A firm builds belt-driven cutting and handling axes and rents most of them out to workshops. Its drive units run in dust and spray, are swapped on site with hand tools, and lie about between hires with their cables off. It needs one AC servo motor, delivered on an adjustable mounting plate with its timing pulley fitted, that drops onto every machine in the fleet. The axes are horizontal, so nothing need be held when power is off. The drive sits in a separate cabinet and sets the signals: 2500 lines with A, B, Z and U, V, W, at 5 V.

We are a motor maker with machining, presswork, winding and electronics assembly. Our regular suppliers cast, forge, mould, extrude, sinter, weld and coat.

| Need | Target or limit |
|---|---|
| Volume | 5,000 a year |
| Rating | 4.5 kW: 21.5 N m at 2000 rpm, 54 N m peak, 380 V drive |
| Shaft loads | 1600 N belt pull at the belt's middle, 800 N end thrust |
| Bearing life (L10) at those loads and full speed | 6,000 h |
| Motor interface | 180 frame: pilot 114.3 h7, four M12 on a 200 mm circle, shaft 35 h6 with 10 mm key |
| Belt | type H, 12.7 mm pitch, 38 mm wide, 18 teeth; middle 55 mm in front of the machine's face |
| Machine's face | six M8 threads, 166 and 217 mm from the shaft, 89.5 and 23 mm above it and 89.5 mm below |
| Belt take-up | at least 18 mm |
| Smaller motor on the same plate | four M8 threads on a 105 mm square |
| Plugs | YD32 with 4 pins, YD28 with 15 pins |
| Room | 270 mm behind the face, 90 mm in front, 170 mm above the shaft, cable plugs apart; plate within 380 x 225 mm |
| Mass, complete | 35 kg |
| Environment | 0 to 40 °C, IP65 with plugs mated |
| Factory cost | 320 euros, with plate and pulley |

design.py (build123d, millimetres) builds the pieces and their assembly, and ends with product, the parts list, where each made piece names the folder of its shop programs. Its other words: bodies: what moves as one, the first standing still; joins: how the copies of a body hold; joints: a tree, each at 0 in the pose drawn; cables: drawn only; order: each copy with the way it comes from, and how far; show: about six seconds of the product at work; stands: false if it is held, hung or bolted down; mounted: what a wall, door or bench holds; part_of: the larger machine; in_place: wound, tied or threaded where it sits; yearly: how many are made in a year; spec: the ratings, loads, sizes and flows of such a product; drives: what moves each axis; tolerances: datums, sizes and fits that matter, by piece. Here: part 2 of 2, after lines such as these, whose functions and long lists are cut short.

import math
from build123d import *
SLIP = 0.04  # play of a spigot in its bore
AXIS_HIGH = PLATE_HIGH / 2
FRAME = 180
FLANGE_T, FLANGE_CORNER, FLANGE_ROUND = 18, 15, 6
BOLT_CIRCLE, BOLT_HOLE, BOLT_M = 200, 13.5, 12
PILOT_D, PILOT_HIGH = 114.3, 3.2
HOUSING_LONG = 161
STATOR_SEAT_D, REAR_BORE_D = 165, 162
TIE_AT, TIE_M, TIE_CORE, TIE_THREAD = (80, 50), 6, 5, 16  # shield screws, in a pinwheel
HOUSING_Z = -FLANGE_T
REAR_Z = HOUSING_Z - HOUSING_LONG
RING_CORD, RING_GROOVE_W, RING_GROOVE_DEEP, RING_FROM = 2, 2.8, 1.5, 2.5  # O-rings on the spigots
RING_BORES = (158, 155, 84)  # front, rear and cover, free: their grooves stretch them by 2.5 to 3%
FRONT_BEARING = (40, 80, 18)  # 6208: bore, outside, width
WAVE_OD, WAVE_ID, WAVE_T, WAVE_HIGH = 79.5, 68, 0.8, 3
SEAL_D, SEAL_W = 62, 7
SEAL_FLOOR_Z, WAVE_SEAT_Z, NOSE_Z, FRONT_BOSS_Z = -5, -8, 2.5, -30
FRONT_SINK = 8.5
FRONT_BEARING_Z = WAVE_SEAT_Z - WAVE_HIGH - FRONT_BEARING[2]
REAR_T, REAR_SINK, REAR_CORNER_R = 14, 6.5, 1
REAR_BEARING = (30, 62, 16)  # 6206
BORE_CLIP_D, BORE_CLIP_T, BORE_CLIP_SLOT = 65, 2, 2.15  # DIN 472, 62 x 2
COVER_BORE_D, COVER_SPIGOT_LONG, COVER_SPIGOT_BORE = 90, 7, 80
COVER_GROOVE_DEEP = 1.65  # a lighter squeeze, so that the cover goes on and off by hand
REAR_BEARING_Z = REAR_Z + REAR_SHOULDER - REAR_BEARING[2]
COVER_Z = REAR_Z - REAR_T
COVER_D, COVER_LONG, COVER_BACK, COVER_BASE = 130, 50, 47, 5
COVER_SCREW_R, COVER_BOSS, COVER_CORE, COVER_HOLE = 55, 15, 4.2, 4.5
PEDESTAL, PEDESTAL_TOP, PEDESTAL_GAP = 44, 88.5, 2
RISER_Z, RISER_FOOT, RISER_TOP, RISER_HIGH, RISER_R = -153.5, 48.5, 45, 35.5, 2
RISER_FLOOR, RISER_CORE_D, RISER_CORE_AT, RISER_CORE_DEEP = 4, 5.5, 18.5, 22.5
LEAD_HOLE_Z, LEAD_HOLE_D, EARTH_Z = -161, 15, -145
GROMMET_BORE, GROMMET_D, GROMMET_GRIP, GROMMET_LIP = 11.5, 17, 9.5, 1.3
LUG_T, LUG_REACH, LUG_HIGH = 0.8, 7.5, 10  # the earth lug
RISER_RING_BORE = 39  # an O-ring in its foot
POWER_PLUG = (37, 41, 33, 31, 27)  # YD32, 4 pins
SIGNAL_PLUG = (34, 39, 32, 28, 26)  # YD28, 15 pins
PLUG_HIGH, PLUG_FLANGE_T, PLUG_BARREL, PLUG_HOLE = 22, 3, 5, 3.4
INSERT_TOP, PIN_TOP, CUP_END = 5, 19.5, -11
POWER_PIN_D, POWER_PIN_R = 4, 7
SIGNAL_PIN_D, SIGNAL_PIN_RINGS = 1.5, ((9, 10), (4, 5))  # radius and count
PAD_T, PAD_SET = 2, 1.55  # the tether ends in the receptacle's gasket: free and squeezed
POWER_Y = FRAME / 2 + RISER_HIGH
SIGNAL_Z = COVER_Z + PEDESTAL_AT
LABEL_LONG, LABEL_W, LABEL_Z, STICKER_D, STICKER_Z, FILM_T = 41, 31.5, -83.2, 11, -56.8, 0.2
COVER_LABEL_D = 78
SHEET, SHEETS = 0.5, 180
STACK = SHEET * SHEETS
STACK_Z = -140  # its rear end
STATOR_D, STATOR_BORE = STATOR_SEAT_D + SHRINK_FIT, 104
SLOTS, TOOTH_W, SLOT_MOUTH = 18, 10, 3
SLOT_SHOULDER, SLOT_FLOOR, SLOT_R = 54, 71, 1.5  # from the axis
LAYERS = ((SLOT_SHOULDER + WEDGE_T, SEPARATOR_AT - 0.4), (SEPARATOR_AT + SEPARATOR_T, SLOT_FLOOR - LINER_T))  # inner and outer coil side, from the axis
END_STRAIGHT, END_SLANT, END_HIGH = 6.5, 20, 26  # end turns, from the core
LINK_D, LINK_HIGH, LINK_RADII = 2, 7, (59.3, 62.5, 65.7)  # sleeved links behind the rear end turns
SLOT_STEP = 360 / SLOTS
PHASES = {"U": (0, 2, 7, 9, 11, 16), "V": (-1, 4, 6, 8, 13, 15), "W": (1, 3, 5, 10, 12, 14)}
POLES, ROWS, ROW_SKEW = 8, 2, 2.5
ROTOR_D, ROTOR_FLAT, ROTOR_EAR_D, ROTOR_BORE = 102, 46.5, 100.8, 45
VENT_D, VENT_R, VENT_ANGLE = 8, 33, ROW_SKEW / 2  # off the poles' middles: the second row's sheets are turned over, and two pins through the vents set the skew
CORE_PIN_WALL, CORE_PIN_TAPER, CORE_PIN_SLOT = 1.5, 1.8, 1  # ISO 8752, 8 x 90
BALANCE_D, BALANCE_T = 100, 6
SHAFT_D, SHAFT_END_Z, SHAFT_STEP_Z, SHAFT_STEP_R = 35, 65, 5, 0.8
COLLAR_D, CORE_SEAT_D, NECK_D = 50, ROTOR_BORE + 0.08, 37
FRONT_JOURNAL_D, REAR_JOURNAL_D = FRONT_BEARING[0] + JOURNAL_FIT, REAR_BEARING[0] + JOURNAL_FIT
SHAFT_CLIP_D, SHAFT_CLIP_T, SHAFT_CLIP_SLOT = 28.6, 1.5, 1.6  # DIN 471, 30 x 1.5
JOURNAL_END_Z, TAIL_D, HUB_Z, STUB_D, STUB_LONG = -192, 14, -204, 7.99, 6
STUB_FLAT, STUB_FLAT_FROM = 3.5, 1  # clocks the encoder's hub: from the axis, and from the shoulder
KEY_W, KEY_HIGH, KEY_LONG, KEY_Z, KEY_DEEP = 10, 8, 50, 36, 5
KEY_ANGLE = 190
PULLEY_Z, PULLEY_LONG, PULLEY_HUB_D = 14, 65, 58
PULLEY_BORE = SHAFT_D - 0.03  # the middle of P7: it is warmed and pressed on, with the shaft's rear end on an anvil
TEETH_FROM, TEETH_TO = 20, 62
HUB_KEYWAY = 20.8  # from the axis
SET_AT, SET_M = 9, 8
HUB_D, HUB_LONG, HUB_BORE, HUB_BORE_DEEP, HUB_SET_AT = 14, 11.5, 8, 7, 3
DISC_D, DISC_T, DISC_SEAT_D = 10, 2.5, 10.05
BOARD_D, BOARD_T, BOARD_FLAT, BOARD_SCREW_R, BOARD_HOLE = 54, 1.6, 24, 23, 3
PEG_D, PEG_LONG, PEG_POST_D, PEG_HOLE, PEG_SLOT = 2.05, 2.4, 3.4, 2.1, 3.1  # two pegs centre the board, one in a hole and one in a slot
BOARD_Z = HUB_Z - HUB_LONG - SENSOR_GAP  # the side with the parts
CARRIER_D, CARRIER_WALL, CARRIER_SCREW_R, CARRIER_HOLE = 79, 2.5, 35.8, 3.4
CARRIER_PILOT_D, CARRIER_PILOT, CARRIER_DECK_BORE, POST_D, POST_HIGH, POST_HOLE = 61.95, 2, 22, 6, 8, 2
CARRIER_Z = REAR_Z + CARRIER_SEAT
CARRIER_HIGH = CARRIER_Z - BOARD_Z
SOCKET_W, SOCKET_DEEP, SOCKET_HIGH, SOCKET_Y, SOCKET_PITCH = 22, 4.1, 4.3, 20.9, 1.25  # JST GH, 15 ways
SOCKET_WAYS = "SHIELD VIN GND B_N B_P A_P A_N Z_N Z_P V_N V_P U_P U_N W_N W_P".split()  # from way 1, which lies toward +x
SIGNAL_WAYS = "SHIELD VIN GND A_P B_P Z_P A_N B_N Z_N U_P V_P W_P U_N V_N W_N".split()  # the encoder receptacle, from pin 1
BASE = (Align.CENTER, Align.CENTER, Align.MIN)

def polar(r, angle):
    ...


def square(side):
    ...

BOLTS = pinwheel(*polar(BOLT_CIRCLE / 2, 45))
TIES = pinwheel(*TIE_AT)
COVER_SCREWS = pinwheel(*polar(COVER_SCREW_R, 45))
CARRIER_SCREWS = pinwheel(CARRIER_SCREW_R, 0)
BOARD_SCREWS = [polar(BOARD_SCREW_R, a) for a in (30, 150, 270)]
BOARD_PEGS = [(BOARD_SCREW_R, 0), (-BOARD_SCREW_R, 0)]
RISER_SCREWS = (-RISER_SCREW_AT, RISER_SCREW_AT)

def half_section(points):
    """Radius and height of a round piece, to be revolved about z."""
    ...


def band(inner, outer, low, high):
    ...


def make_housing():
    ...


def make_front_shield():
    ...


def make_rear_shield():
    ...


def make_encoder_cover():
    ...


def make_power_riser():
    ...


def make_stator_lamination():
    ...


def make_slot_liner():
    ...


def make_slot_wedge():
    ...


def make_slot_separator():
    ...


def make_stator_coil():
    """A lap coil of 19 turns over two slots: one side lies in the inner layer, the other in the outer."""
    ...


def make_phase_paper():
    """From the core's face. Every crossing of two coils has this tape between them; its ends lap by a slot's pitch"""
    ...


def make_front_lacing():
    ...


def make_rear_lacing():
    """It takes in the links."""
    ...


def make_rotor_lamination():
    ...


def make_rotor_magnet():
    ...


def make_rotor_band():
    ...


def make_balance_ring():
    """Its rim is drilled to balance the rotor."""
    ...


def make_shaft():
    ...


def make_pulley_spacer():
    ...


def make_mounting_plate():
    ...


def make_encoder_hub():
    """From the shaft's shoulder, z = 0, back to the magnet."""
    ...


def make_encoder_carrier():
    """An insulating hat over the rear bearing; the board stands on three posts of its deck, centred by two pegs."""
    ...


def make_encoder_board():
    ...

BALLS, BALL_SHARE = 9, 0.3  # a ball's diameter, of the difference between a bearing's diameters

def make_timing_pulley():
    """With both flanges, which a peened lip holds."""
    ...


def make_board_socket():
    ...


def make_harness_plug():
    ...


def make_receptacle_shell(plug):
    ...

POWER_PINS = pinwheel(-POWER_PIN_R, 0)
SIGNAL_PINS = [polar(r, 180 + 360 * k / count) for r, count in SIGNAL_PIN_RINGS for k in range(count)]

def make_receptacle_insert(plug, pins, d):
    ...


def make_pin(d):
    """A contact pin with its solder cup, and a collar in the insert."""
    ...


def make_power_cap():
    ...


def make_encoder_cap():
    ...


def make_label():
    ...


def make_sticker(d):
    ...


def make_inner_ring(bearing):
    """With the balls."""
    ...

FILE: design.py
def make_outer_ring(bearing):
    """With both seals."""
    bore, outside, width = bearing
    lip, race = 0.35 * bore + 0.15 * outside + 0.2, 0.15 * bore + 0.35 * outside
    with BuildPart() as ring:
        revolve(half_section([(lip, 0.5), (race, 0.5), (race, 0), (outside / 2, 0, 1), (outside / 2, width, 1), (race, width), (race, width - 0.5), (lip, width - 0.5),
                              (lip, width - 1.5), (race, width - 1.5), (race, 1.5), (lip, 1.5)]), Axis.Z)
        with Locations((0, 0, width / 2)):
            Torus((bore + outside) / 4, BALL_SHARE * (outside - bore) / 2 + 0.02, mode=Mode.SUBTRACT)
    return ring.part


def make_wave_washer():
    wave = (WAVE_HIGH - WAVE_T) / 2
    rims = [Edge.make_spline([(*polar(d / 2, a), wave + wave * math.cos(math.radians(3 * a))) for a in range(0, 360, 10)], periodic=True) for d in (WAVE_ID, WAVE_OD)]
    with BuildPart() as washer:
        extrude(Face.make_surface_from_curves(*rims), amount=WAVE_T, dir=(0, 0, 1))
    return washer.part


def make_shaft_seal():
    """The air side lies on z = 0."""
    r, w = FRONT_BEARING[0] / 2, SEAL_W
    ring = [(0.93, 0), (1, 0.1), (1, 0.9), (0.93, 1), (0.76, 1), (0.72, 0.95), (0.72, 0.28)]
    lips = [(0.3, 0.28), (0.25, 0.42), (0.41, 0.6), (0.41, 0.72), (0.36, 0.88), (0.3, 0.95), (0.23, 0.95), (0, 0.72), (0.2, 0.28), (0.21, 0.2), (0, 0.1), (0, 0.04), (0.22, 0)]
    with BuildPart() as seal:
        revolve(half_section([(r + a * (SEAL_D / 2 - r), b * w) for a, b in ring] + [(r + a * w, b * w) for a, b in lips]), Axis.Z)
    return seal.part


def make_o_ring(bore):
    with BuildPart() as ring:
        Torus((bore + RING_CORD) / 2, RING_CORD / 2)
    return ring.part


def circlip(groove, way, width, lug, gap, thickness):
    """way: +1 on a shaft, -1 in a bore. The ring thins toward its lugs."""
    r = groove / 2
    with BuildPart() as ring:
        with BuildSketch():
            (outside, outside_at), (inside, inside_at) = sorted([(r, 0), (r + way * 0.8 * width, way * 0.2 * width)], reverse=True)
            with Locations((0, outside_at)):
                Circle(outside)
            with Locations((0, inside_at)):
                Circle(inside, mode=Mode.SUBTRACT)
            eyes = [polar(r + way * (lug / 2 + 0.1), a - 90) for a in (-gap, gap)]
            with Locations(*eyes):
                Circle(lug / 2)
                Circle(lug / 5, mode=Mode.SUBTRACT)
            Rectangle(2 * abs(eyes[0][0]) - 0.8 * lug, groove, align=(Align.CENTER, Align.MAX), mode=Mode.SUBTRACT)
        extrude(amount=thickness)
    return ring.part


def make_shaft_circlip():
    return circlip(SHAFT_CLIP_D, 1, 3.5, 5, 14, SHAFT_CLIP_T)


def make_bore_circlip():
    return circlip(BORE_CLIP_D, -1, 5.5, 7.3, 14, BORE_CLIP_T)


def make_core_pin():
    with BuildPart() as pin:
        Cylinder(VENT_D / 2, STACK, align=BASE)
        chamfer(pin.edges().filter_by(Plane.XY), CORE_PIN_TAPER, CORE_PIN_WALL / 2, reference=pin.faces().filter_by(GeomType.CYLINDER)[0])
        Cylinder(VENT_D / 2 - CORE_PIN_WALL, STACK, align=BASE, mode=Mode.SUBTRACT)
        Box(VENT_D, CORE_PIN_SLOT, STACK, align=(Align.MIN, Align.CENTER, Align.MIN), mode=Mode.SUBTRACT)
    return pin.part


def make_grommet():
    """Its upper lip lies on z = 0."""
    bore, waist, lip, low = GROMMET_BORE / 2, LEAD_HOLE_D / 2, GROMMET_D / 2, -GROMMET_GRIP
    with BuildPart() as grommet:
        revolve(half_section([(bore, GROMMET_LIP, 1), (lip, GROMMET_LIP, 0.8), (lip, 0), (waist, 0), (waist, low), (lip, low), (lip, low - GROMMET_LIP, 0.8), (bore, low - GROMMET_LIP, 1)]), Axis.Z)
    return grommet.part


def make_key():
    with BuildPart() as key:
        with BuildSketch():
            SlotOverall(KEY_LONG, KEY_W)
        extrude(amount=KEY_HIGH)
        chamfer(key.edges().filter_by(Plane.XY), 0.5)
    return key.part


def make_encoder_magnet():
    with BuildPart() as disc:
        Cylinder(DISC_D / 2, DISC_T, align=BASE)
    return disc.part


def make_earth_lug():
    """A ring terminal for M4, its barrel bent upright."""
    with BuildPart() as lug:
        with BuildSketch():
            Circle(4)
            Rectangle(LUG_REACH - 1.2, 3.4, align=(Align.MAX, Align.CENTER))
            Circle(2.15, mode=Mode.SUBTRACT)
        extrude(amount=LUG_T)
        with Locations((1.6 - LUG_REACH, 0, 0)):
            Box(LUG_T, 2.4, LUG_HIGH / 2 + 1, align=BASE)
        with Locations((-LUG_REACH, 0, LUG_HIGH / 2)):
            Cylinder(2, LUG_HIGH / 2, align=BASE)
            Cylinder(1.2, LUG_HIGH / 2, align=BASE, mode=Mode.SUBTRACT)
    return lug.part


CAP_HEADS = {4: (7, 3), 6: (10, 5), 12: (18, 10)}  # ISO 4762: head and key
LOCK_WASHERS = {3: (6.2, 0.8), 4: (7.6, 0.9), 12: (21.1, 2.5)}  # DIN 127 B: outside and thickness


def shank(m, top, length):
    tip = min(0.12 * m, 0.6)
    return [(0, top - length), (m / 2 - tip, top - length), (m / 2, top - length + tip), (m / 2, 0)]


def make_cap_screw(m, length, captive=False):
    head, key = CAP_HEADS[m]
    washer, under = LOCK_WASHERS[m] if captive else (head, 0)
    collar = [(washer / 2, 0), (washer / 2, under), (head / 2, under)] if captive else [(head / 2, 0)]
    with BuildPart() as screw:
        revolve(half_section([*shank(m, under, length), *collar, (head / 2, under + 0.9 * m), (head / 2 - 0.1 * m, under + m), (0, under + m)]), Axis.Z)
        with BuildSketch(Plane.XY.offset(under + m)):
            RegularPolygon(key / 2, 6, major_radius=False)
        extrude(amount=-0.55 * m, mode=Mode.SUBTRACT)
    return screw.part


def pan_screw(m, length, head, high, washers=()):
    under = sum(t for _, t in washers)
    collar = [(d / 2, sum(t for _, t in washers[:k + step])) for k, (d, _) in enumerate(washers) for step in (0, 1)]
    with BuildPart() as screw:
        revolve(half_section([*shank(m, under, length), *collar, (head / 2, under), (head / 2, under + high, 0.55 * high), (0, under + high)]), Axis.Z)
        with BuildSketch(Plane.XY.offset(under + high)):  # the cross recess
            Rectangle(m, m / 4)
            Rectangle(m / 4, m)
        extrude(amount=-0.6 * high, mode=Mode.SUBTRACT)
    return screw.part


PLUG_WASHERS = ((7, 0.5), LOCK_WASHERS[3])


def make_flange_screw():
    return pan_screw(3, 12, 5.6, 2.4, PLUG_WASHERS)


def make_board_screw():
    return pan_screw(2.5, 8, 5, 2.1)


def make_set_screw(m, length):
    with BuildPart() as screw:
        revolve(half_section([*shank(m, 0, length), (0, 0)]), Axis.Z)
        with BuildSketch():
            RegularPolygon(m / 4, 6, major_radius=False)
        extrude(amount=-0.39 * length, mode=Mode.SUBTRACT)
    return screw.part


PLAIN_WASHER = (13, 20, 2)  # ISO 7092, M12


def make_plain_washer():
    bore, outside, thickness = PLAIN_WASHER
    with BuildPart() as washer:
        revolve(band(bore / 2, outside / 2, 0, thickness), Axis.Z)
    return washer.part


def make_lock_washer():
    outside, thickness = LOCK_WASHERS[BOLT_M]
    with BuildPart() as washer:
        revolve(band(BOLT_M / 2 + 0.1, outside / 2, 0, thickness), Axis.Z)
        with Locations(Location((outside / 2, 0, thickness / 2), (30, 0, 0))):  # the slanting split
            Box(outside / 2, 0.6, 4 * thickness, mode=Mode.SUBTRACT)
    return washer.part


MOTOR = Plane(origin=(0, 0, AXIS_HIGH), x_dir=(0, 1, 0), z_dir=(1, 0, 0)).location
STATOR = MOTOR * Rot(Z=90)  # a slot stands under the leads' hole
ROTOR = MOTOR * Rot(Z=KEY_ANGLE)
BACK = Rot(X=180)  # for what goes in from the rear
RADIAL = Rot(Y=90)


def on_top(z, height):
    """Upright on the motor's top, at z along the axis."""
    return Pos(z, 0, AXIS_HIGH + height)


POWER = on_top(RISER_Z, POWER_Y + PAD_SET)
SIGNAL = on_top(SIGNAL_Z, PEDESTAL_TOP + PAD_SET)
STACK_MIDDLE = STACK_Z + STACK / 2
RING_AT = RING_FROM + RING_GROOVE_W / 2
RING_FLOORS = (STATOR_SEAT_D - 2 * RING_GROOVE_DEEP, REAR_BORE_D - 2 * RING_GROOVE_DEEP, COVER_BORE_D - 2 * COVER_GROOVE_DEEP)  # the O-rings are drawn stretched onto them
ROW_SIDES = (Pos(Z=-SHEET), Rot(Z=ROW_SKEW) * BACK)  # a rotor lamination in each row, from its front face
STACK_ENDS = (STATOR * Pos(Z=STACK_Z + STACK), STATOR * Pos(Z=STACK_Z) * BACK)
LOCK_WASHER_Z = HOUSING_Z - PLAIN_WASHER[2]
BOLT_HEAD_Z = LOCK_WASHER_Z - LOCK_WASHERS[BOLT_M][1]

if __name__ == "__main__":
    stator_lamination, rotor_lamination, magnet = make_stator_lamination(), make_rotor_lamination(), make_rotor_magnet()
    liner, wedge, separator, coil = make_slot_liner(), make_slot_wedge(), make_slot_separator(), make_stator_coil()
    balance_ring, phase_paper, spring_pin = make_balance_ring(), make_phase_paper(), make_core_pin()
    shield_screw, cover_screw, riser_screw = make_cap_screw(TIE_M, 20), make_cap_screw(4, 25, True), make_cap_screw(4, 14, True)
    mounting_screw, lock_washer, plain_washer = make_cap_screw(BOLT_M, 35), make_lock_washer(), make_plain_washer()
    flange_screw, board_screw = make_flange_screw(), make_board_screw()
    pulley_screw, hub_screw = make_set_screw(SET_M, 8), make_set_screw(3, 3)
    power_pin, signal_pin = make_pin(POWER_PIN_D), make_pin(SIGNAL_PIN_D)
    slots = [STATOR * Rot(Z=k * SLOT_STEP) * Pos(Z=STACK_MIDDLE) for k in range(SLOTS)]
    assembly = Compound(children=[
        MOTOR * make_mounting_plate(),  # Mounting plate-1
        MOTOR * Pos(Z=HOUSING_Z) * make_housing(),  # Housing-1
        MOTOR * make_front_shield(),  # Front shield-1
        MOTOR * Pos(Z=REAR_Z) * make_rear_shield(),  # Rear shield-1
        MOTOR * Pos(Z=COVER_Z) * make_encoder_cover(),  # Encoder cover-1
        on_top(RISER_Z, FRAME / 2) * make_power_riser(),  # Power riser-1
        on_top(RISER_Z, FRAME / 2 + RING_GROOVE_DEEP / 2) * make_o_ring(RISER_RING_BORE),  # Riser O-ring-1
        on_top(LEAD_HOLE_Z, FRAME / 2) * make_grommet(),  # Lead grommet-1
        *[STATOR * Pos(Z=STACK_Z + k * SHEET) * stator_lamination for k in range(SHEETS)],  # Stator lamination
        *[slot * liner for slot in slots],  # Slot liner
        *[slot * coil for slot in slots],  # Stator coil
        *[slot * wedge for slot in slots],  # Slot wedge
        *[slot * separator for slot in slots],  # Slot separator
        *[end * phase_paper for end in STACK_ENDS],  # Phase paper
        STACK_ENDS[0] * make_front_lacing(),  # Front lacing-1
        STACK_ENDS[1] * make_rear_lacing(),  # Rear lacing-1
        ROTOR * make_shaft(),  # Shaft-1
        *[ROTOR * Pos(Z=STACK_Z + STACK - k * SHEET) * ROW_SIDES[k * ROWS // SHEETS] * rotor_lamination for k in range(SHEETS)],  # Rotor lamination
        *[ROTOR * Rot(Z=VENT_ANGLE + a) * Pos(VENT_R, 0, STACK_Z) * spring_pin for a in (0, 180)],  # Rotor spring pin
        *[ROTOR * Rot(Z=ROW_SKEW * row + 360 * k / POLES) * Pos(ROTOR_FLAT, 0, STACK_Z + STACK * (1 - (row + 1) / ROWS)) * magnet for row in range(ROWS) for k in range(POLES)],  # Rotor magnet
        ROTOR * Pos(Z=STACK_Z) * make_rotor_band(),  # Rotor band-1
        *[ROTOR * Pos(Z=z) * balance_ring for z in (STACK_Z + STACK, STACK_Z - BALANCE_T)],  # Balance ring
        ROTOR * Pos(Z=FRONT_BEARING_Z) * make_inner_ring(FRONT_BEARING),  # Front bearing inner ring-1
        MOTOR * Pos(Z=FRONT_BEARING_Z) * make_outer_ring(FRONT_BEARING),  # Front bearing outer ring-1
        ROTOR * Pos(Z=REAR_BEARING_Z) * make_inner_ring(REAR_BEARING),  # Rear bearing inner ring-1
        MOTOR * Pos(Z=REAR_BEARING_Z) * make_outer_ring(REAR_BEARING),  # Rear bearing outer ring-1
        MOTOR * Pos(Z=WAVE_SEAT_Z - WAVE_HIGH) * make_wave_washer(),  # Wave washer-1
        ROTOR * Pos(Z=REAR_BEARING_Z - SHAFT_CLIP_T) * make_shaft_circlip(),  # Shaft circlip-1
        MOTOR * Pos(Z=REAR_BEARING_Z - BORE_CLIP_T) * make_bore_circlip(),  # Bore circlip-1
        MOTOR * Pos(Z=SEAL_FLOOR_Z + SEAL_W) * BACK * make_shaft_seal(),  # Shaft seal-1
        MOTOR * Pos(Z=HOUSING_Z - RING_AT) * make_o_ring(RING_FLOORS[0]),  # Front O-ring-1
        MOTOR * Pos(Z=REAR_Z + RING_AT) * make_o_ring(RING_FLOORS[1]),  # Rear O-ring-1
        MOTOR * Pos(Z=COVER_Z - RING_AT) * make_o_ring(RING_FLOORS[2]),  # Cover O-ring-1
        *[MOTOR * Pos(x, y, -FRONT_SINK) * shield_screw for x, y in TIES],  # Shield screw, thread lock
        *[MOTOR * Pos(x, y, COVER_Z + REAR_SINK) * BACK * shield_screw for x, y in TIES],  # Shield screw, thread lock
        *[MOTOR * Pos(x, y, COVER_Z - COVER_BOSS) * BACK * cover_screw for x, y in COVER_SCREWS],  # Cover screw
        *[on_top(RISER_Z, FRAME / 2 + RISER_FLOOR) * Pos(Y=y) * riser_screw for y in RISER_SCREWS],  # Riser screw
        on_top(EARTH_Z, FRAME / 2) * make_earth_lug(),  # Earth lug-1
        on_top(EARTH_Z, FRAME / 2 + LUG_T) * make_cap_screw(4, 8, True),  # Earth screw-1
        POWER * make_receptacle_shell(POWER_PLUG),  # Power receptacle shell-1
        POWER * make_receptacle_insert(POWER_PLUG, POWER_PINS, POWER_PIN_D),  # Power receptacle insert-1
        *[POWER * Pos(x, y) * power_pin for x, y in POWER_PINS],  # Power receptacle pin
        on_top(RISER_Z, POWER_Y) * make_power_cap(),  # Power dust cap-1
        SIGNAL * make_receptacle_shell(SIGNAL_PLUG),  # Encoder receptacle shell-1
        SIGNAL * make_receptacle_insert(SIGNAL_PLUG, SIGNAL_PINS, SIGNAL_PIN_D),  # Encoder receptacle insert-1
        *[SIGNAL * Pos(x, y) * signal_pin for x, y in SIGNAL_PINS],  # Encoder receptacle pin
        on_top(SIGNAL_Z, PEDESTAL_TOP) * make_encoder_cap(),  # Encoder dust cap-1
        *[POWER * Pos(x, y, PLUG_FLANGE_T) * flange_screw for x, y in square(POWER_PLUG[2])],  # Flange screw
        *[SIGNAL * Pos(x, y, PLUG_FLANGE_T) * flange_screw for x, y in square(SIGNAL_PLUG[2])],  # Flange screw
        *[MOTOR * Pos(x, y, CARRIER_Z - CARRIER_WALL) * BACK * flange_screw for x, y in CARRIER_SCREWS],  # Flange screw
        ROTOR * Pos(Z=HUB_Z) * make_encoder_hub(),  # Encoder hub-1
        ROTOR * Pos(Z=HUB_Z - HUB_LONG) * make_encoder_magnet(),  # Encoder magnet-1
        *[ROTOR * Rot(Z=a) * Pos(r + 3, 0, HUB_Z - HUB_SET_AT) * RADIAL * hub_screw for a, r in ((0, STUB_FLAT), (90, STUB_D / 2))],  # Hub set screw, thread lock
        MOTOR * Pos(Z=CARRIER_Z) * make_encoder_carrier(),  # Encoder carrier-1
        MOTOR * Pos(Z=BOARD_Z - BOARD_T) * make_encoder_board(),  # Encoder board-1
        *[MOTOR * Pos(x, y, BOARD_Z - BOARD_T) * BACK * board_screw for x, y in BOARD_SCREWS],  # Board screw
        MOTOR * Pos(0, SOCKET_Y, BOARD_Z) * make_board_socket(),  # Board socket-1
        MOTOR * Pos(0, SOCKET_Y, BOARD_Z) * make_harness_plug(),  # Harness plug-1
        on_top(LABEL_Z, FRAME / 2) * make_label(),  # Rating label-1
        on_top(STICKER_Z, FRAME / 2) * make_sticker(STICKER_D),  # Round sticker-1
        MOTOR * Pos(Z=COVER_Z - COVER_LONG) * BACK * make_sticker(COVER_LABEL_D),  # Cover label-1
        *[MOTOR * Pos(x, y, HOUSING_Z) * BACK * plain_washer for x, y in BOLTS],  # Plain washer
        *[MOTOR * Pos(x, y, LOCK_WASHER_Z) * BACK * lock_washer for x, y in BOLTS],  # Lock washer
        *[MOTOR * Pos(x, y, BOLT_HEAD_Z) * BACK * mounting_screw for x, y in BOLTS],  # Mounting screw
        ROTOR * Pos(SHAFT_D / 2 - KEY_DEEP, 0, KEY_Z) * RADIAL * make_key(),  # Key-1
        ROTOR * Pos(Z=SHAFT_STEP_Z) * make_pulley_spacer(),  # Pulley spacer-1
        ROTOR * Pos(Z=PULLEY_Z) * make_timing_pulley(),  # Timing pulley-1
        ROTOR * Pos(SHAFT_D / 2 - KEY_DEEP + KEY_HIGH + 8, 0, PULLEY_Z + SET_AT) * RADIAL * pulley_screw,  # Pulley set screw, thread lock-1
        ROTOR * Rot(Z=90) * Pos(SHAFT_D / 2 + 8, 0, PULLEY_Z + SET_AT) * RADIAL * pulley_screw,  # Pulley set screw, thread lock-2
    ])


def copies(name, count, first=1):
    return [f"{name}-{k}" for k in range(first, first + count)]


def made(folder, material, finish, **more):
    return {"folder": folder, "material": material, "finish": finish, **more}


def bought(name, material, finish, grams, **more):
    return {"bought": name, "material": material, "finish": finish, "grams": grams, **more}


def sems(name, m, pitch, length, finish, grams):
    """A screw with captive washers; length: what stands out under them."""
    return bought(name, "steel", finish, grams, threads=[{"male": True, "d": m, "pitch": pitch, "from": [0, 0, 0], "to": [0, 0, -length]}])


def point(place, x=0, y=0, z=0):
    return [round(v, 2) for v in (place * Pos(x, y, z)).position]


def course(place, *stations):
    """A cable's points with their directions, given in the frame of place."""
    turn = Location(place.position).inverse() * place
    return [["frame", point(place, *at), point(turn, *way)] for at, way in stations]


def jumper(start, end, r):
    """A sleeved link behind the end turns, from the knuckle of one coil to that of another."""
    a, b, tip = start * SLOT_STEP + 1.5, end * SLOT_STEP - 1.5, STACK_Z - END_HIGH
    bend, steps = math.degrees(LINK_HIGH / r), max(round((b - a) / 25), 1)
    over = [a + bend + (b - a - 2 * bend) * k / steps for k in range(steps + 1)]
    return {"d": LINK_D, "finish": "yellow plastic", "through": course(STATOR, ((*polar(r, a), tip), (0, 0, -1)), *[((*polar(r, t), tip - LINK_HIGH), (*polar(1, t + 90), 0)) for t in over], ((*polar(r, b), tip), (0, 0, 1)))}


def riser_loop(pin):
    """A lead's slack in the riser, and its end in the solder cup of that pin."""
    loop = [((x, y, z), (*polar(math.cos(math.radians(climb)), heading), math.sin(math.radians(climb)))) for x, y, z, heading, climb in RISER_LOOPS[pin - 1]]
    return course(on_top(RISER_Z, FRAME / 2), *loop, ((*POWER_PINS[pin - 1], CUP_Y - FRAME / 2), ABOVE))


def phase_lead(pin, side, finish):
    """From the first coil of a phase, through the grommet, to its pin; side: -1, 0 or 1."""
    up, x, z = (0, 1, 0), side * 2, LEAD_HOLE_Z + (-1.5 if side else 2)
    start = ((side * 18, 67.6, z), (-side * 0.8, 0.6, 0)) if side else ((0, LAYERS[1][1] - 0.5, LEAD_HOLE_Z), up)
    return {"d": LEAD_D, "finish": finish, "through": course(MOTOR, start, ((x, REAR_BORE_D / 2 + 1, z), up), ((x, FRAME / 2, z), up)) + riser_loop(pin)}


def earth_lead(pin):
    return {"d": LEAD_D, "finish": "green plastic", "through": course(on_top(EARTH_Z, FRAME / 2), ((-LUG_REACH, 0, LUG_HIGH), ABOVE)) + riser_loop(pin)}


def harness_wire(signal):
    """From the signal's way in the board's plug to its pin, with a loop behind the board that lets the cover be lifted off and unplugged."""
    up, down, back, colours = (0, 1, 0), (0, -1, 0), (0, 0, -1), ("black", "red", "white", "blue", "green", "yellow", "brown", "grey")
    k, pin = SOCKET_WAYS.index(signal), SIGNAL_PINS[SIGNAL_WAYS.index(signal)]
    x, near, far, turn = (len(SOCKET_WAYS) // 2 - k) * SOCKET_PITCH, BOARD_Z - 7.5, BOARD_Z - 17.5, -8
    loop = [(SOCKET_Y + SOCKET_DEEP / 2 + 3, BOARD_Z + SOCKET_HIGH / 2, up), (36, BOARD_Z - 2.5, back), (28, near, down), (turn, near, down),
            (turn - 5, (near + far) / 2, back), (turn, far, up), (20, far, up), (46, SIGNAL_Z - 11, (0, 0.92, 0.38))]
    stations = [((x, y, z), way) for y, z, way in loop] + [((pin[1], PEDESTAL_TOP + PAD_SET + CUP_END, SIGNAL_Z + pin[0]), up)]
    return {"d": 0.9, "finish": f"{colours[k % len(colours)]} plastic", "through": course(MOTOR, *stations)}


LEAD_D = 2.4  # 2 mm2 in ETFE, 600 V, 150 C
# The slack of the leads to pins 1 to 4: x, y and z from the middle of the riser's foot, heading and climb. It lets the receptacle
# be lifted 29 for soldering, with the cups 19 above the riser; the earth has twice as much, and is the last to tighten
RISER_LOOPS = (((11, 2.5, 24.5, -40, 50), (12.5, -6.5, 29.5, -100, -5), (2.5, -14.5, 17.5, 160, -40), (-5, -7, 15, 130, 20)),
               ((-14, 0.5, 14, 125, 40), (-12, 10.5, 19, 40, 5), (-2.5, 11, 18.5, -35, -5), (0.5, -3.5, 19.5, -105, 35)),
               ((-2.5, 9, 10.5, 30, 10), (10.5, 11, 8.5, -30, -15), (15.5, 4, 8, -80, 15), (13.5, -2.5, 13, -150, 45)),
               ((-14, 3.5, 11.5, 95, 30), (-9, 13.5, 11.5, 35, -30), (-1.5, 15.5, 10.5, -10, 10), (4, 10.5, 15.5, -90, 50)))
PAINT = "black paint"
AHEAD, BEHIND, ABOVE, BELOW = [1, 0, 0], [-1, 0, 0], [0, 0, 1], [0, 0, -1]
STATOR_SHEETS, ROTOR_SHEETS = copies("Stator lamination", SHEETS), copies("Rotor lamination", SHEETS)
MAGNETS, COILS, LINERS, WEDGES = copies("Rotor magnet", POLES * ROWS), copies("Stator coil", SLOTS), copies("Slot liner", SLOTS), copies("Slot wedge", SLOTS)
SEPARATORS, PAPERS, LACINGS = copies("Slot separator", SLOTS), copies("Phase paper", 2), ["Front lacing-1", "Rear lacing-1"]
SPRING_PINS = copies("Rotor spring pin", 2)
ROW_SHEETS = [ROTOR_SHEETS[(2 * row + 1) * SHEETS // (2 * ROWS)] for row in range(ROWS)]  # the middle one of each row
LACING_NAME = "polyester lacing tape 2 x 0.3, heat-shrinking, class F"
POWER_UNIT = ["Power receptacle shell-1", "Power receptacle insert-1", *copies("Power receptacle pin", len(POWER_PINS))]
SIGNAL_UNIT = ["Encoder receptacle shell-1", "Encoder receptacle insert-1", *copies("Encoder receptacle pin", len(SIGNAL_PINS))]
POWER_NAME, SIGNAL_NAME = "YD32 flange receptacle, 4 pins, 500 V 50 A", "YD28 flange receptacle, 15 pins, 250 V 5 A"
FRONT_NAME, REAR_NAME = "ball bearing 6208-2RS C3, 40 x 80 x 18", "ball bearing 6206-2RS C3, 30 x 62 x 16"
CUP_Y = POWER_Y + PAD_SET + CUP_END


def put(names, way, travel):
    return {"put": [names] if isinstance(names, str) else names, "from": list(way), "travel": travel}


def o_ring(bore, grams):
    return bought(f"O-ring {bore} x {RING_CORD}, NBR 70, fitted with silicone grease", "rubber NBR", "black rubber", grams)


def outward(angle):
    return point(Location(ROTOR.position).inverse() * ROTOR, *polar(1, angle))


product = {
    "name": "AC servo motor, 180 frame, 4.5 kW, on a slotted plate with a timing pulley",
    "yearly": 5000,
    "pieces": {
        "Mounting plate": made("mounting_plate", "mild steel S235", "#4a423c blackened steel"),
        "Housing": made("housing", "aluminium 6063-T6", PAINT),
        "Front shield": made("front_shield", "aluminium A356", PAINT),
        "Rear shield": made("rear_shield", "aluminium A356", PAINT),
        "Encoder cover": made("encoder_cover", "aluminium A380", PAINT),
        "Power riser": made("power_riser", "aluminium A380", PAINT),
        "Stator lamination": made("stator_lamination", "electrical steel M400-50A", "steel"),
        "Slot liner": made("slot_liner", "PET", "white plastic", flexible=True),
        "Slot wedge": made("slot_wedge", "PET", "#d8c9a0 plastic", flexible=True),
        "Slot separator": made("slot_separator", "PET", "white plastic"),
        # only the wire is bought: the maker winds the coils and lays them in
        "Stator coil": bought("enamelled copper wire, class F, two strands of 1.18, wound to a coil of 19 turns", "copper", "copper", 122),
        "Phase paper": bought("aramid insulating tape 16.5 x 0.25, class H", "aramid paper", "#efe6cf plastic", 1.6),
        "Front lacing": bought(LACING_NAME, "polyester fabric", "white fabric", 1.3),
        "Rear lacing": bought(LACING_NAME, "polyester fabric", "white fabric", 1.7),
        "Shaft": made("shaft", "steel C45", "bright steel"),
        "Rotor lamination": made("rotor_lamination", "electrical steel M400-50A", "steel"),
        "Rotor spring pin": bought("slotted spring pin ISO 8752 8 x 90, heavy duty", "spring steel", "blackened spring steel", 20),
        "Rotor magnet": bought("NdFeB magnet N38SH, loaf shape 34 x 45 x 4.5, nickel plated", "neodymium", "nickel", 41),
        "Rotor band": bought("glass-fibre banding tape with epoxy resin, 0.3 thick", "glass fibre", "#c9c48f plastic", 16),
        "Balance ring": made("balance_ring", "aluminium 6061-T6", "aluminium"),
        "Front bearing inner ring": bought(FRONT_NAME, "bearing steel 100Cr6", "bright steel", 170),
        "Front bearing outer ring": bought(FRONT_NAME, "bearing steel 100Cr6", "bright steel", 200),
        "Rear bearing inner ring": bought(REAR_NAME, "bearing steel 100Cr6", "bright steel", 90),
        "Rear bearing outer ring": bought(REAR_NAME, "bearing steel 100Cr6", "bright steel", 110),
        "Wave washer": bought("wave spring washer for bearing 6208, 79.5 x 68 x 0.8, free height 6, 200 N", "spring steel", "bright steel", 8),
        "Shaft circlip": bought("shaft circlip DIN 471 30 x 1.5, groove 28.6 x 1.6", "spring steel", "blackened spring steel", 3.2, flexible=True),
        "Bore circlip": bought("bore circlip DIN 472 62 x 2, groove 65 x 2.15", "spring steel", "blackened spring steel", 12, flexible=True),
        "Shaft seal": bought("rotary shaft seal 40 x 62 x 7, type AS, nbr", "rubber", "black rubber", 27),
        "Front O-ring": o_ring(RING_BORES[0], 2),

        "Rear O-ring": o_ring(RING_BORES[1], 1.9),
        "Cover O-ring": o_ring(RING_BORES[2], 1.1),
        "Riser O-ring": {"bought": f"ORING {RISER_RING_BORE}x{RING_CORD}"},
        "Lead grommet": bought("silicone grommet for a hole of 15 in a wall of 9.5, bore 11.5", "silicone", "black rubber", 1.3),
        "Shield screw, thread lock": {"bought": "ISO4762 M6x20"},
        "Cover screw": sems("socket cap screw M4x25 with captive spring washer", 4, 0.7, 24.1, "zinc steel", 3.3),
        "Riser screw": sems("socket cap screw M4x14 with captive spring washer", 4, 0.7, 13.1, "zinc steel", 2.4),
        "Earth screw": sems("socket cap screw M4x8 with captive spring washer", 4, 0.7, 7.1, "zinc steel", 1.9),
        "Flange screw": sems("pan head screw M3x12 with captive spring and plain washers", 3, 0.5, 10.7, "zinc steel", 1.3),
        "Board screw": sems("thread-forming pan head screw for plastics 2.5x8", 2.5, -1.1, 8, "zinc steel", 0.5),
        "Earth lug": bought("crimp ring terminal M4, bare, bent 90 deg, 1.5-2.5 mm2", "copper, tinned", "tin", 0.7),
        "Power receptacle shell": bought(POWER_NAME, "zinc", PAINT, 62),
        "Power receptacle insert": bought(POWER_NAME, "bakelite", "black plastic", 7),
        "Power receptacle pin": bought(POWER_NAME, "brass", "silver", 2),
        "Power dust cap": bought("YD32 dust cap with tether and flange gasket", "rubber", "#2c2c30 rubber", 10),
        "Encoder receptacle shell": bought(SIGNAL_NAME, "zinc", PAINT, 55),
        "Encoder receptacle insert": bought(SIGNAL_NAME, "bakelite", "black plastic", 6),
        "Encoder receptacle pin": bought(SIGNAL_NAME, "brass", "silver", 0.4),
        "Encoder dust cap": bought("YD28 dust cap with tether and flange gasket", "rubber", "#2c2c30 rubber", 9),
        "Encoder hub": made("encoder_hub", "brass C360", "brass"),
        "Encoder magnet": bought("disc magnet 10 x 2.5, NdFeB N35SH, magnetised across", "neodymium", "nickel", 1.5),
        "Hub set screw, thread lock": {"bought": "ISO4026 M3x3"},
        "Encoder carrier": made("encoder_carrier", "PBT-GF30", "black plastic"),
        "Encoder board": made("encoder_board", "FR4", "green"),
        "Board socket": bought("JST GH socket SM15B-GHS-TB, 15 ways, 1 A", "PA6", "#e8e0c8 plastic", 0.6),
        "Harness plug": bought("JST GH latching plug GHR-15V-S, 15 ways, 1 A", "PBT", "white plastic", 0.4),
        "Rating label": bought("self-adhesive polyester label 41 x 31.5", "PET", "white plastic", 0.3),
        "Round sticker": bought("self-adhesive polyester label, 11 round", "PET", "white plastic", 0.03),
        "Cover label": bought("self-adhesive polyester label, 78 round", "PET", "#b9b4b0 plastic", 1.3),
        "Plain washer": bought("small plain washer M12, ISO 7092, 13 x 20 x 2", "zinc steel", "#b5a46a yellow zinc steel", 2.8),
        "Lock washer": bought("spring lock washer M12, DIN 127 B, 12.2 x 21.1 x 2.5", "zinc steel", "zinc steel", 4),
        "Mounting screw": {"bought": "ISO4762 M12x35", "finish": "blackened steel"},
        "Key": bought("parallel key DIN6885 A 10 x 8 x 50, steel C45", "steel C45", "bright steel", 30),
        "Pulley spacer": made("pulley_spacer", "mild steel S235", "blackened steel"),
        "Timing pulley": bought("flanged timing pulley 18 H 150, ISO 5294, 12.7 mm pitch, finished to bore 35 P7, keyway 10 P9, two M8", "steel C45", "zinc steel", 1250,
                                threads=[{"male": False, "d": SET_M, "pitch": 1.25, "from": [*polar(r, a), SET_AT], "to": [*polar(PULLEY_HUB_D / 2, a), SET_AT]}
                                         for a, r in ((0, HUB_KEYWAY), (90, PULLEY_BORE / 2))]),
        "Pulley set screw, thread lock": {"bought": "ISO4026 M8x8"},
    },
    "bodies": {
        "frame": ["Mounting plate-1", "Housing-1"],
        "rotor": ["Shaft-1", *ROTOR_SHEETS, *SPRING_PINS, *MAGNETS, "Rotor band-1", *copies("Balance ring", 2), "Front bearing inner ring-1", "Rear bearing inner ring-1", "Shaft circlip-1",
                  "Encoder hub-1", "Encoder magnet-1", *copies("Hub set screw, thread lock", 2), "Key-1", "Pulley spacer-1", "Timing pulley-1", *copies("Pulley set screw, thread lock", 2)],
    },
    "joins": [
        *[[a, b, "weld"] for a, b in zip(STATOR_SHEETS, STATOR_SHEETS[1:])],
        *[[sheet, "Housing-1", "press"] for sheet in STATOR_SHEETS],  # shrunk: the housing is heated
        *[[coil, LINERS[k - 1], "glue"] for k, coil in enumerate(COILS)],
        *[[liner, STATOR_SHEETS[SHEETS // 2], "glue"] for liner in LINERS],
        *[[film, liner, "glue"] for films in (WEDGES, SEPARATORS) for film, liner in zip(films, LINERS)],
        *[[paper, SEPARATORS[0], "glue"] for paper in PAPERS],
        *[[lacing, COILS[0], "tie"] for lacing in LACINGS],
        # the core and both rings sit on a knurl; the key is drawn at its nominal size, and grips by its keyway's tolerance
        *[[name, "Shaft-1", "press"] for name in [*ROTOR_SHEETS, *copies("Balance ring", 2), "Front bearing inner ring-1", "Rear bearing inner ring-1", "Key-1", "Timing pulley-1"]],
        *[[pin, sheet, "press"] for pin in SPRING_PINS for sheet in ROW_SHEETS],
        *[[magnet, ROW_SHEETS[k // POLES], "glue"] for k, magnet in enumerate(MAGNETS)],
        *[["Rotor band-1", magnet, "glue"] for magnet in MAGNETS],
        ["Shaft seal-1", "Front shield-1", "press"],  # drawn at its nominal size
        ["Encoder magnet-1", "Encoder hub-1", "glue"],
        ["Board socket-1", "Encoder board-1", "solder"],
        ["Harness plug-1", "Board socket-1", "press"],  # the plug has a latch as well
        ["Rating label-1", "Housing-1", "glue"],
        ["Round sticker-1", "Housing-1", "glue"],
        ["Cover label-1", "Encoder cover-1", "glue"],
    ],
    "joints": [{"name": "shaft", "type": "hinge", "on": "frame", "moves": "rotor", "at": point(MOTOR, z=STACK_MIDDLE), "axis": AHEAD}],
    "drives": [{"joint": "shaft", "by": [STATOR_SHEETS[0], "Rotor magnet-1"], "rated": 21.5, "peak": 54, "speed": 12000, "brake": False}],
    # Power: 380 V three-phase from the drive, 9.5 A rated and 24 A peak, on pins 2 U (red), 3 V (yellow) and 4 W (blue) of the power receptacle; leads of 2 mm2 to the winding, in star.
    # Earth: pin 1, beside the shell's key, a lead of 2 mm2 to the lug on the housing.
    # Encoder: 5 V 0.2 A from the drive on pins 2 (+) and 3 (0 V) of the encoder receptacle, shield on 1, A, B, Z on 4 to 6 and inverted on 7 to 9,
    # U, V, W on 10 to 12 and inverted on 13 to 15; one harness to the board's plug.
    # There is no brake and no fan; the stop circuit is the drive's.
    "cables": [
        earth_lead(1), phase_lead(2, 0, "red plastic"), phase_lead(3, 1, "yellow plastic"), phase_lead(4, -1, "blue plastic"),
        *[jumper(a, b, r) for coils, r in zip(PHASES.values(), LINK_RADII) for a, b in zip(coils, coils[1:])],
        *[jumper(a, a + 1, LINK_RADII[-1]) for a in (PHASES["W"][-1], PHASES["V"][-1])],  # the star point
        *[harness_wire(signal) for signal in SIGNAL_WAYS],
    ],
    "order": [
        {"group": "stator", "steps": [{"put": STATOR_SHEETS[:1]}, *[put(sheet, AHEAD, 5) for sheet in STATOR_SHEETS[1:]], put(LINERS, AHEAD, 100),
                                      # separators and phase paper are laid in between the two layers as the coils are wound
                                      put(SEPARATORS, AHEAD, 105), {"put": PAPERS, "in_place": "wound"},
                                      *[{"put": [coil], "in_place": "wound"} for coil in COILS], put(WEDGES, AHEAD, 125), {"put": LACINGS, "in_place": "tied"}]},
        {"group": "rear end", "steps": [{"put": ["Rear shield-1"]}, put(["Rear bearing outer ring-1", "Rear bearing inner ring-1"], BEHIND, 35), put("Bore circlip-1", BEHIND, 20),
                                        put("Rear O-ring-1", AHEAD, 15), put("Cover O-ring-1", BEHIND, 10)]},
        # stacked on an arbor, the second row turned over, and pinned into one pack
        {"group": "rotor core", "steps": [{"put": ROTOR_SHEETS[:1]}, *[put(sheet, BEHIND, 5) for sheet in ROTOR_SHEETS[1:]], put(SPRING_PINS, BEHIND, 95)]},
        {"group": "rotor", "steps": [{"put": ["Shaft-1"]}, put("Balance ring-1", BEHIND, 170), put("@rotor core", BEHIND, 165),
                                     *[put(magnet, outward(ROW_SKEW * (k // POLES) + 360 * k / POLES), 15) for k, magnet in enumerate(MAGNETS)],
                                     put("Balance ring-2", BEHIND, 75), {"put": ["Rotor band-1"], "in_place": "wound"},
                                     put(["Front bearing inner ring-1", "Front bearing outer ring-1"], AHEAD, 100), put("@rear end", BEHIND, 50), put("Shaft circlip-1", BEHIND, 30)]},
        {"group": "front end", "steps": [{"put": ["Front shield-1"]}, put("Wave washer-1", BEHIND, 30), put("Front O-ring-1", BEHIND, 15)]},
        # the stator goes into the hot housing, down to its shoulder; the gripper takes it by the weld notches, with the leads toward their hole
        {"group": "wound housing", "steps": [{"put": ["Housing-1"]}, put("@stator", AHEAD, 165), put("Lead grommet-1", ABOVE, 15)]},
        # the rotor stands on a tubular anvil, on the end of its rear journal, and the housing is lowered over it on guides, against the magnets' pull;
        # the pulley is pressed on in the same set-up, so that its force goes down the shaft and passes no bearing
        {"group": "motor", "steps": [{"put": ["@rotor"]}, put("@wound housing", AHEAD, 260), put(copies("Shield screw, thread lock", 4, 5), BEHIND, 30),
                                     put("@front end", AHEAD, 100), put(copies("Shield screw, thread lock", 4), AHEAD, 35), put("Shaft seal-1", AHEAD, 75),
                                     put("Key-1", outward(0), 15), put("Mounting plate-1", AHEAD, 70),
                                     put(copies("Plain washer", 4), BEHIND, 20), put(copies("Lock washer", 4), BEHIND, 20), put(copies("Mounting screw", 4), BEHIND, 45),
                                     put("Pulley spacer-1", AHEAD, 65), put("Timing pulley-1", AHEAD, 60),
                                     put("Pulley set screw, thread lock-1", outward(0), 15), put("Pulley set screw, thread lock-2", outward(90), 15)]},
        {"group": "encoder board", "steps": [{"put": ["Encoder board-1"]}, put("Board socket-1", AHEAD, 10)]},
        {"group": "riser", "steps": [{"put": ["Power riser-1"]}, put("Riser O-ring-1", BELOW, 10)]},
        # a dust cap's gasket goes under its receptacle here; the cap itself is pushed on after the test
        {"group": "cover", "steps": [{"put": ["Encoder cover-1"]}, put("Encoder dust cap-1", ABOVE, 20), put(SIGNAL_UNIT, ABOVE, 40), put(copies("Flange screw", 4, 5), ABOVE, 35)]},
        {"put": ["@motor"]},
        put("Earth lug-1", ABOVE, 15),
        put("Earth screw-1", ABOVE, 15),
        put("@riser", ABOVE, 20),
        put(copies("Riser screw", 2), ABOVE, 50),
        put("Power dust cap-1", ABOVE, 20),
        put(POWER_UNIT, ABOVE, 25),
        put(copies("Flange screw", 4), ABOVE, 35),
        put("Encoder hub-1", BEHIND, 15),
        put("Encoder magnet-1", BEHIND, 10),
        put("Hub set screw, thread lock-1", outward(0), 10),
        put("Hub set screw, thread lock-2", outward(90), 10),
        put("Encoder carrier-1", BEHIND, 30),
        put(copies("Flange screw", 4, 9), BEHIND, 30),
        put("@encoder board", BEHIND, 15),
        put(copies("Board screw", 3), BEHIND, 15),
        put("Harness plug-1", ABOVE, 10),  # the sensor is now calibrated against what is left of its offset, and zeroed to the poles
        put("@cover", BEHIND, 50),
        put(copies("Cover screw", 4), BEHIND, 60),
        put(["Rating label-1", "Round sticker-1"], ABOVE, 10),
        put("Cover label-1", BEHIND, 10),
    ],
    "show": [{"move": {"shaft": 720}, "seconds": 2}, {"move": {"shaft": 630}, "seconds": 0.7}, {"move": {"shaft": 540}, "seconds": 0.7}, {"move": {"shaft": -720}, "seconds": 2.6, "steady": True}],
    "tolerances": {
        "Shaft": {"general": "ISO 2768-mK", "datums": [[FRONT_JOURNAL_D / 2 + 3, 0, FRONT_BEARING_Z], [FRONT_JOURNAL_D / 2, 0, FRONT_BEARING_Z + 9]],
                  "features": [{"at": [FRONT_JOURNAL_D / 2, 0, FRONT_BEARING_Z + 9], "size": "js5", "ra": 0.4},
                               {"at": [REAR_JOURNAL_D / 2, 0, REAR_BEARING_Z + 8], "size": "js5", "position": 0.02, "ra": 0.4},
                               {"at": [-SHAFT_D / 2, 0, KEY_Z], "size": "h6", "position": 0.02, "ra": 0.8},
                               {"at": [CORE_SEAT_D / 2, 0, STACK_MIDDLE], "size": "js7", "position": 0.04},  # before knurling
                               {"at": [-STUB_D / 2, 0, HUB_Z - HUB_SET_AT], "size": "js6", "position": 0.02, "ra": 0.8},
                               # the keyway is 10 N9 to DIN 6885, across its flanks and in its round end
                               {"at": [SHAFT_D / 2 - KEY_DEEP / 2, 0, KEY_Z + KEY_LONG / 2], "size": [-0.036, 0]},
                               *[{"at": [SHAFT_D / 2 - KEY_DEEP / 2, side * KEY_W / 2, KEY_Z], "place": 0.025} for side in (-1, 1)]]},
        "Stator lamination": {"general": "ISO 2768-mK", "datums": [[SLOT_FLOOR + 5, 0, 0], [STATOR_D / 2, 0, SHEET / 2]],
                              "features": [{"at": [STATOR_D / 2, 0, SHEET / 2], "size": [-0.03, 0.09]}]},  # it grows as the die wears
        "Rotor lamination": {"general": "ISO 2768-mK", "datums": [[ROTOR_FLAT - 4, 0, 0], [ROTOR_BORE / 2, 0, SHEET / 2]],
                             "features": [{"at": [ROTOR_BORE / 2, 0, SHEET / 2], "size": [-0.05, 0.03]}]},
        "Balance ring": {"general": "ISO 2768-mK", "datums": [[BALANCE_D / 2 - 5, 0, BALANCE_T], [ROTOR_BORE / 2, 0, BALANCE_T / 2]],
                         "features": [{"at": [ROTOR_BORE / 2, 0, BALANCE_T / 2], "size": "JS7"}]},
        "Encoder hub": {"general": "ISO 2768-mK", "datums": [[HUB_D / 2 - 1, 0, 0], [-HUB_BORE / 2, 0, -HUB_SET_AT]],
                        "features": [{"at": [-HUB_BORE / 2, 0, -HUB_SET_AT], "size": "H7"}, {"at": [DISC_SEAT_D / 2, 0, DISC_T / 2 - HUB_LONG], "size": "H8", "position": 0.04}]},
        "Encoder carrier": {"general": "ISO 2768-mK", "datums": [[*polar(CARRIER_SCREW_R, 45), 0], [CARRIER_PILOT_D / 2, 0, 1]],
                            "features": [{"at": [CARRIER_PILOT_D / 2, 0, 1], "size": [-0.14, 0.14]},  # 0.12 off centre at most; when tight, its screws draw it home
                                         *[{"at": [x + PEG_D / 2, y, -CARRIER_HIGH - BOARD_T / 2], "position": 0.2} for x, y in BOARD_PEGS]]},
        "Front shield": {"general": "ISO 2768-mK", "datums": [[0, FRAME / 2 - 4, -FLANGE_T], [(STATOR_SEAT_D - SLIP) / 2, 0, -FLANGE_T - 1]],
                         "features": [{"at": [FRONT_BEARING[1] / 2, 0, FRONT_BEARING_Z + 9], "size": "H7", "position": 0.03, "ra": 0.8},
                                      {"at": [PILOT_D / 2, 0, 1], "size": "h7", "position": 0.05}, {"at": [SEAL_D / 2, 0, -2], "size": "H8"},
                                      {"at": [(STATOR_SEAT_D - SLIP) / 2, 0, -FLANGE_T - 1], "size": "js7"}]},
        "Rear shield": {"general": "ISO 2768-mK", "datums": [[0, FRAME / 2 - 4, 0], [(REAR_BORE_D - SLIP) / 2, 0, 1]],
                        "features": [{"at": [REAR_BEARING[1] / 2, 0, 0], "size": "JS7", "position": 0.03, "ra": 0.8}, {"at": [(REAR_BORE_D - SLIP) / 2, 0, 1], "size": "js7"}]},
        "Housing": {"general": "ISO 2768-mK", "datums": [[0, FRAME / 2 - 4, 0], [STATOR_SEAT_D / 2, 0, -HOUSING_LONG / 2]],
                    "features": [{"at": [STATOR_SEAT_D / 2, 0, -HOUSING_LONG / 2], "size": "H7"}, {"at": [REAR_BORE_D / 2, 0, 5 - HOUSING_LONG], "size": "H7", "position": 0.04}]},
    },
    "stands": False,
    "mounted": ["Mounting plate-1"],
    "part_of": "belt-driven machine axis",
    "spec": {"grams": 31000, "volts": 380, "watts": 4500, "ip": 65, "rpm": 2000,
             "mates": [["Front shield-1", "PCD 200"]],
             "loads": [{"on": "Timing pulley-1", "newtons": 1600, "way": [0, 1, 0], "at": point(MOTOR, z=PULLEY_Z + (TEETH_FROM + TEETH_TO) / 2)},
                       {"on": "Shaft-1", "newtons": 800, "way": BEHIND, "at": point(MOTOR, z=SHAFT_END_Z)},
                       {"joint": "shaft", "newton_metres": 54}]},
}
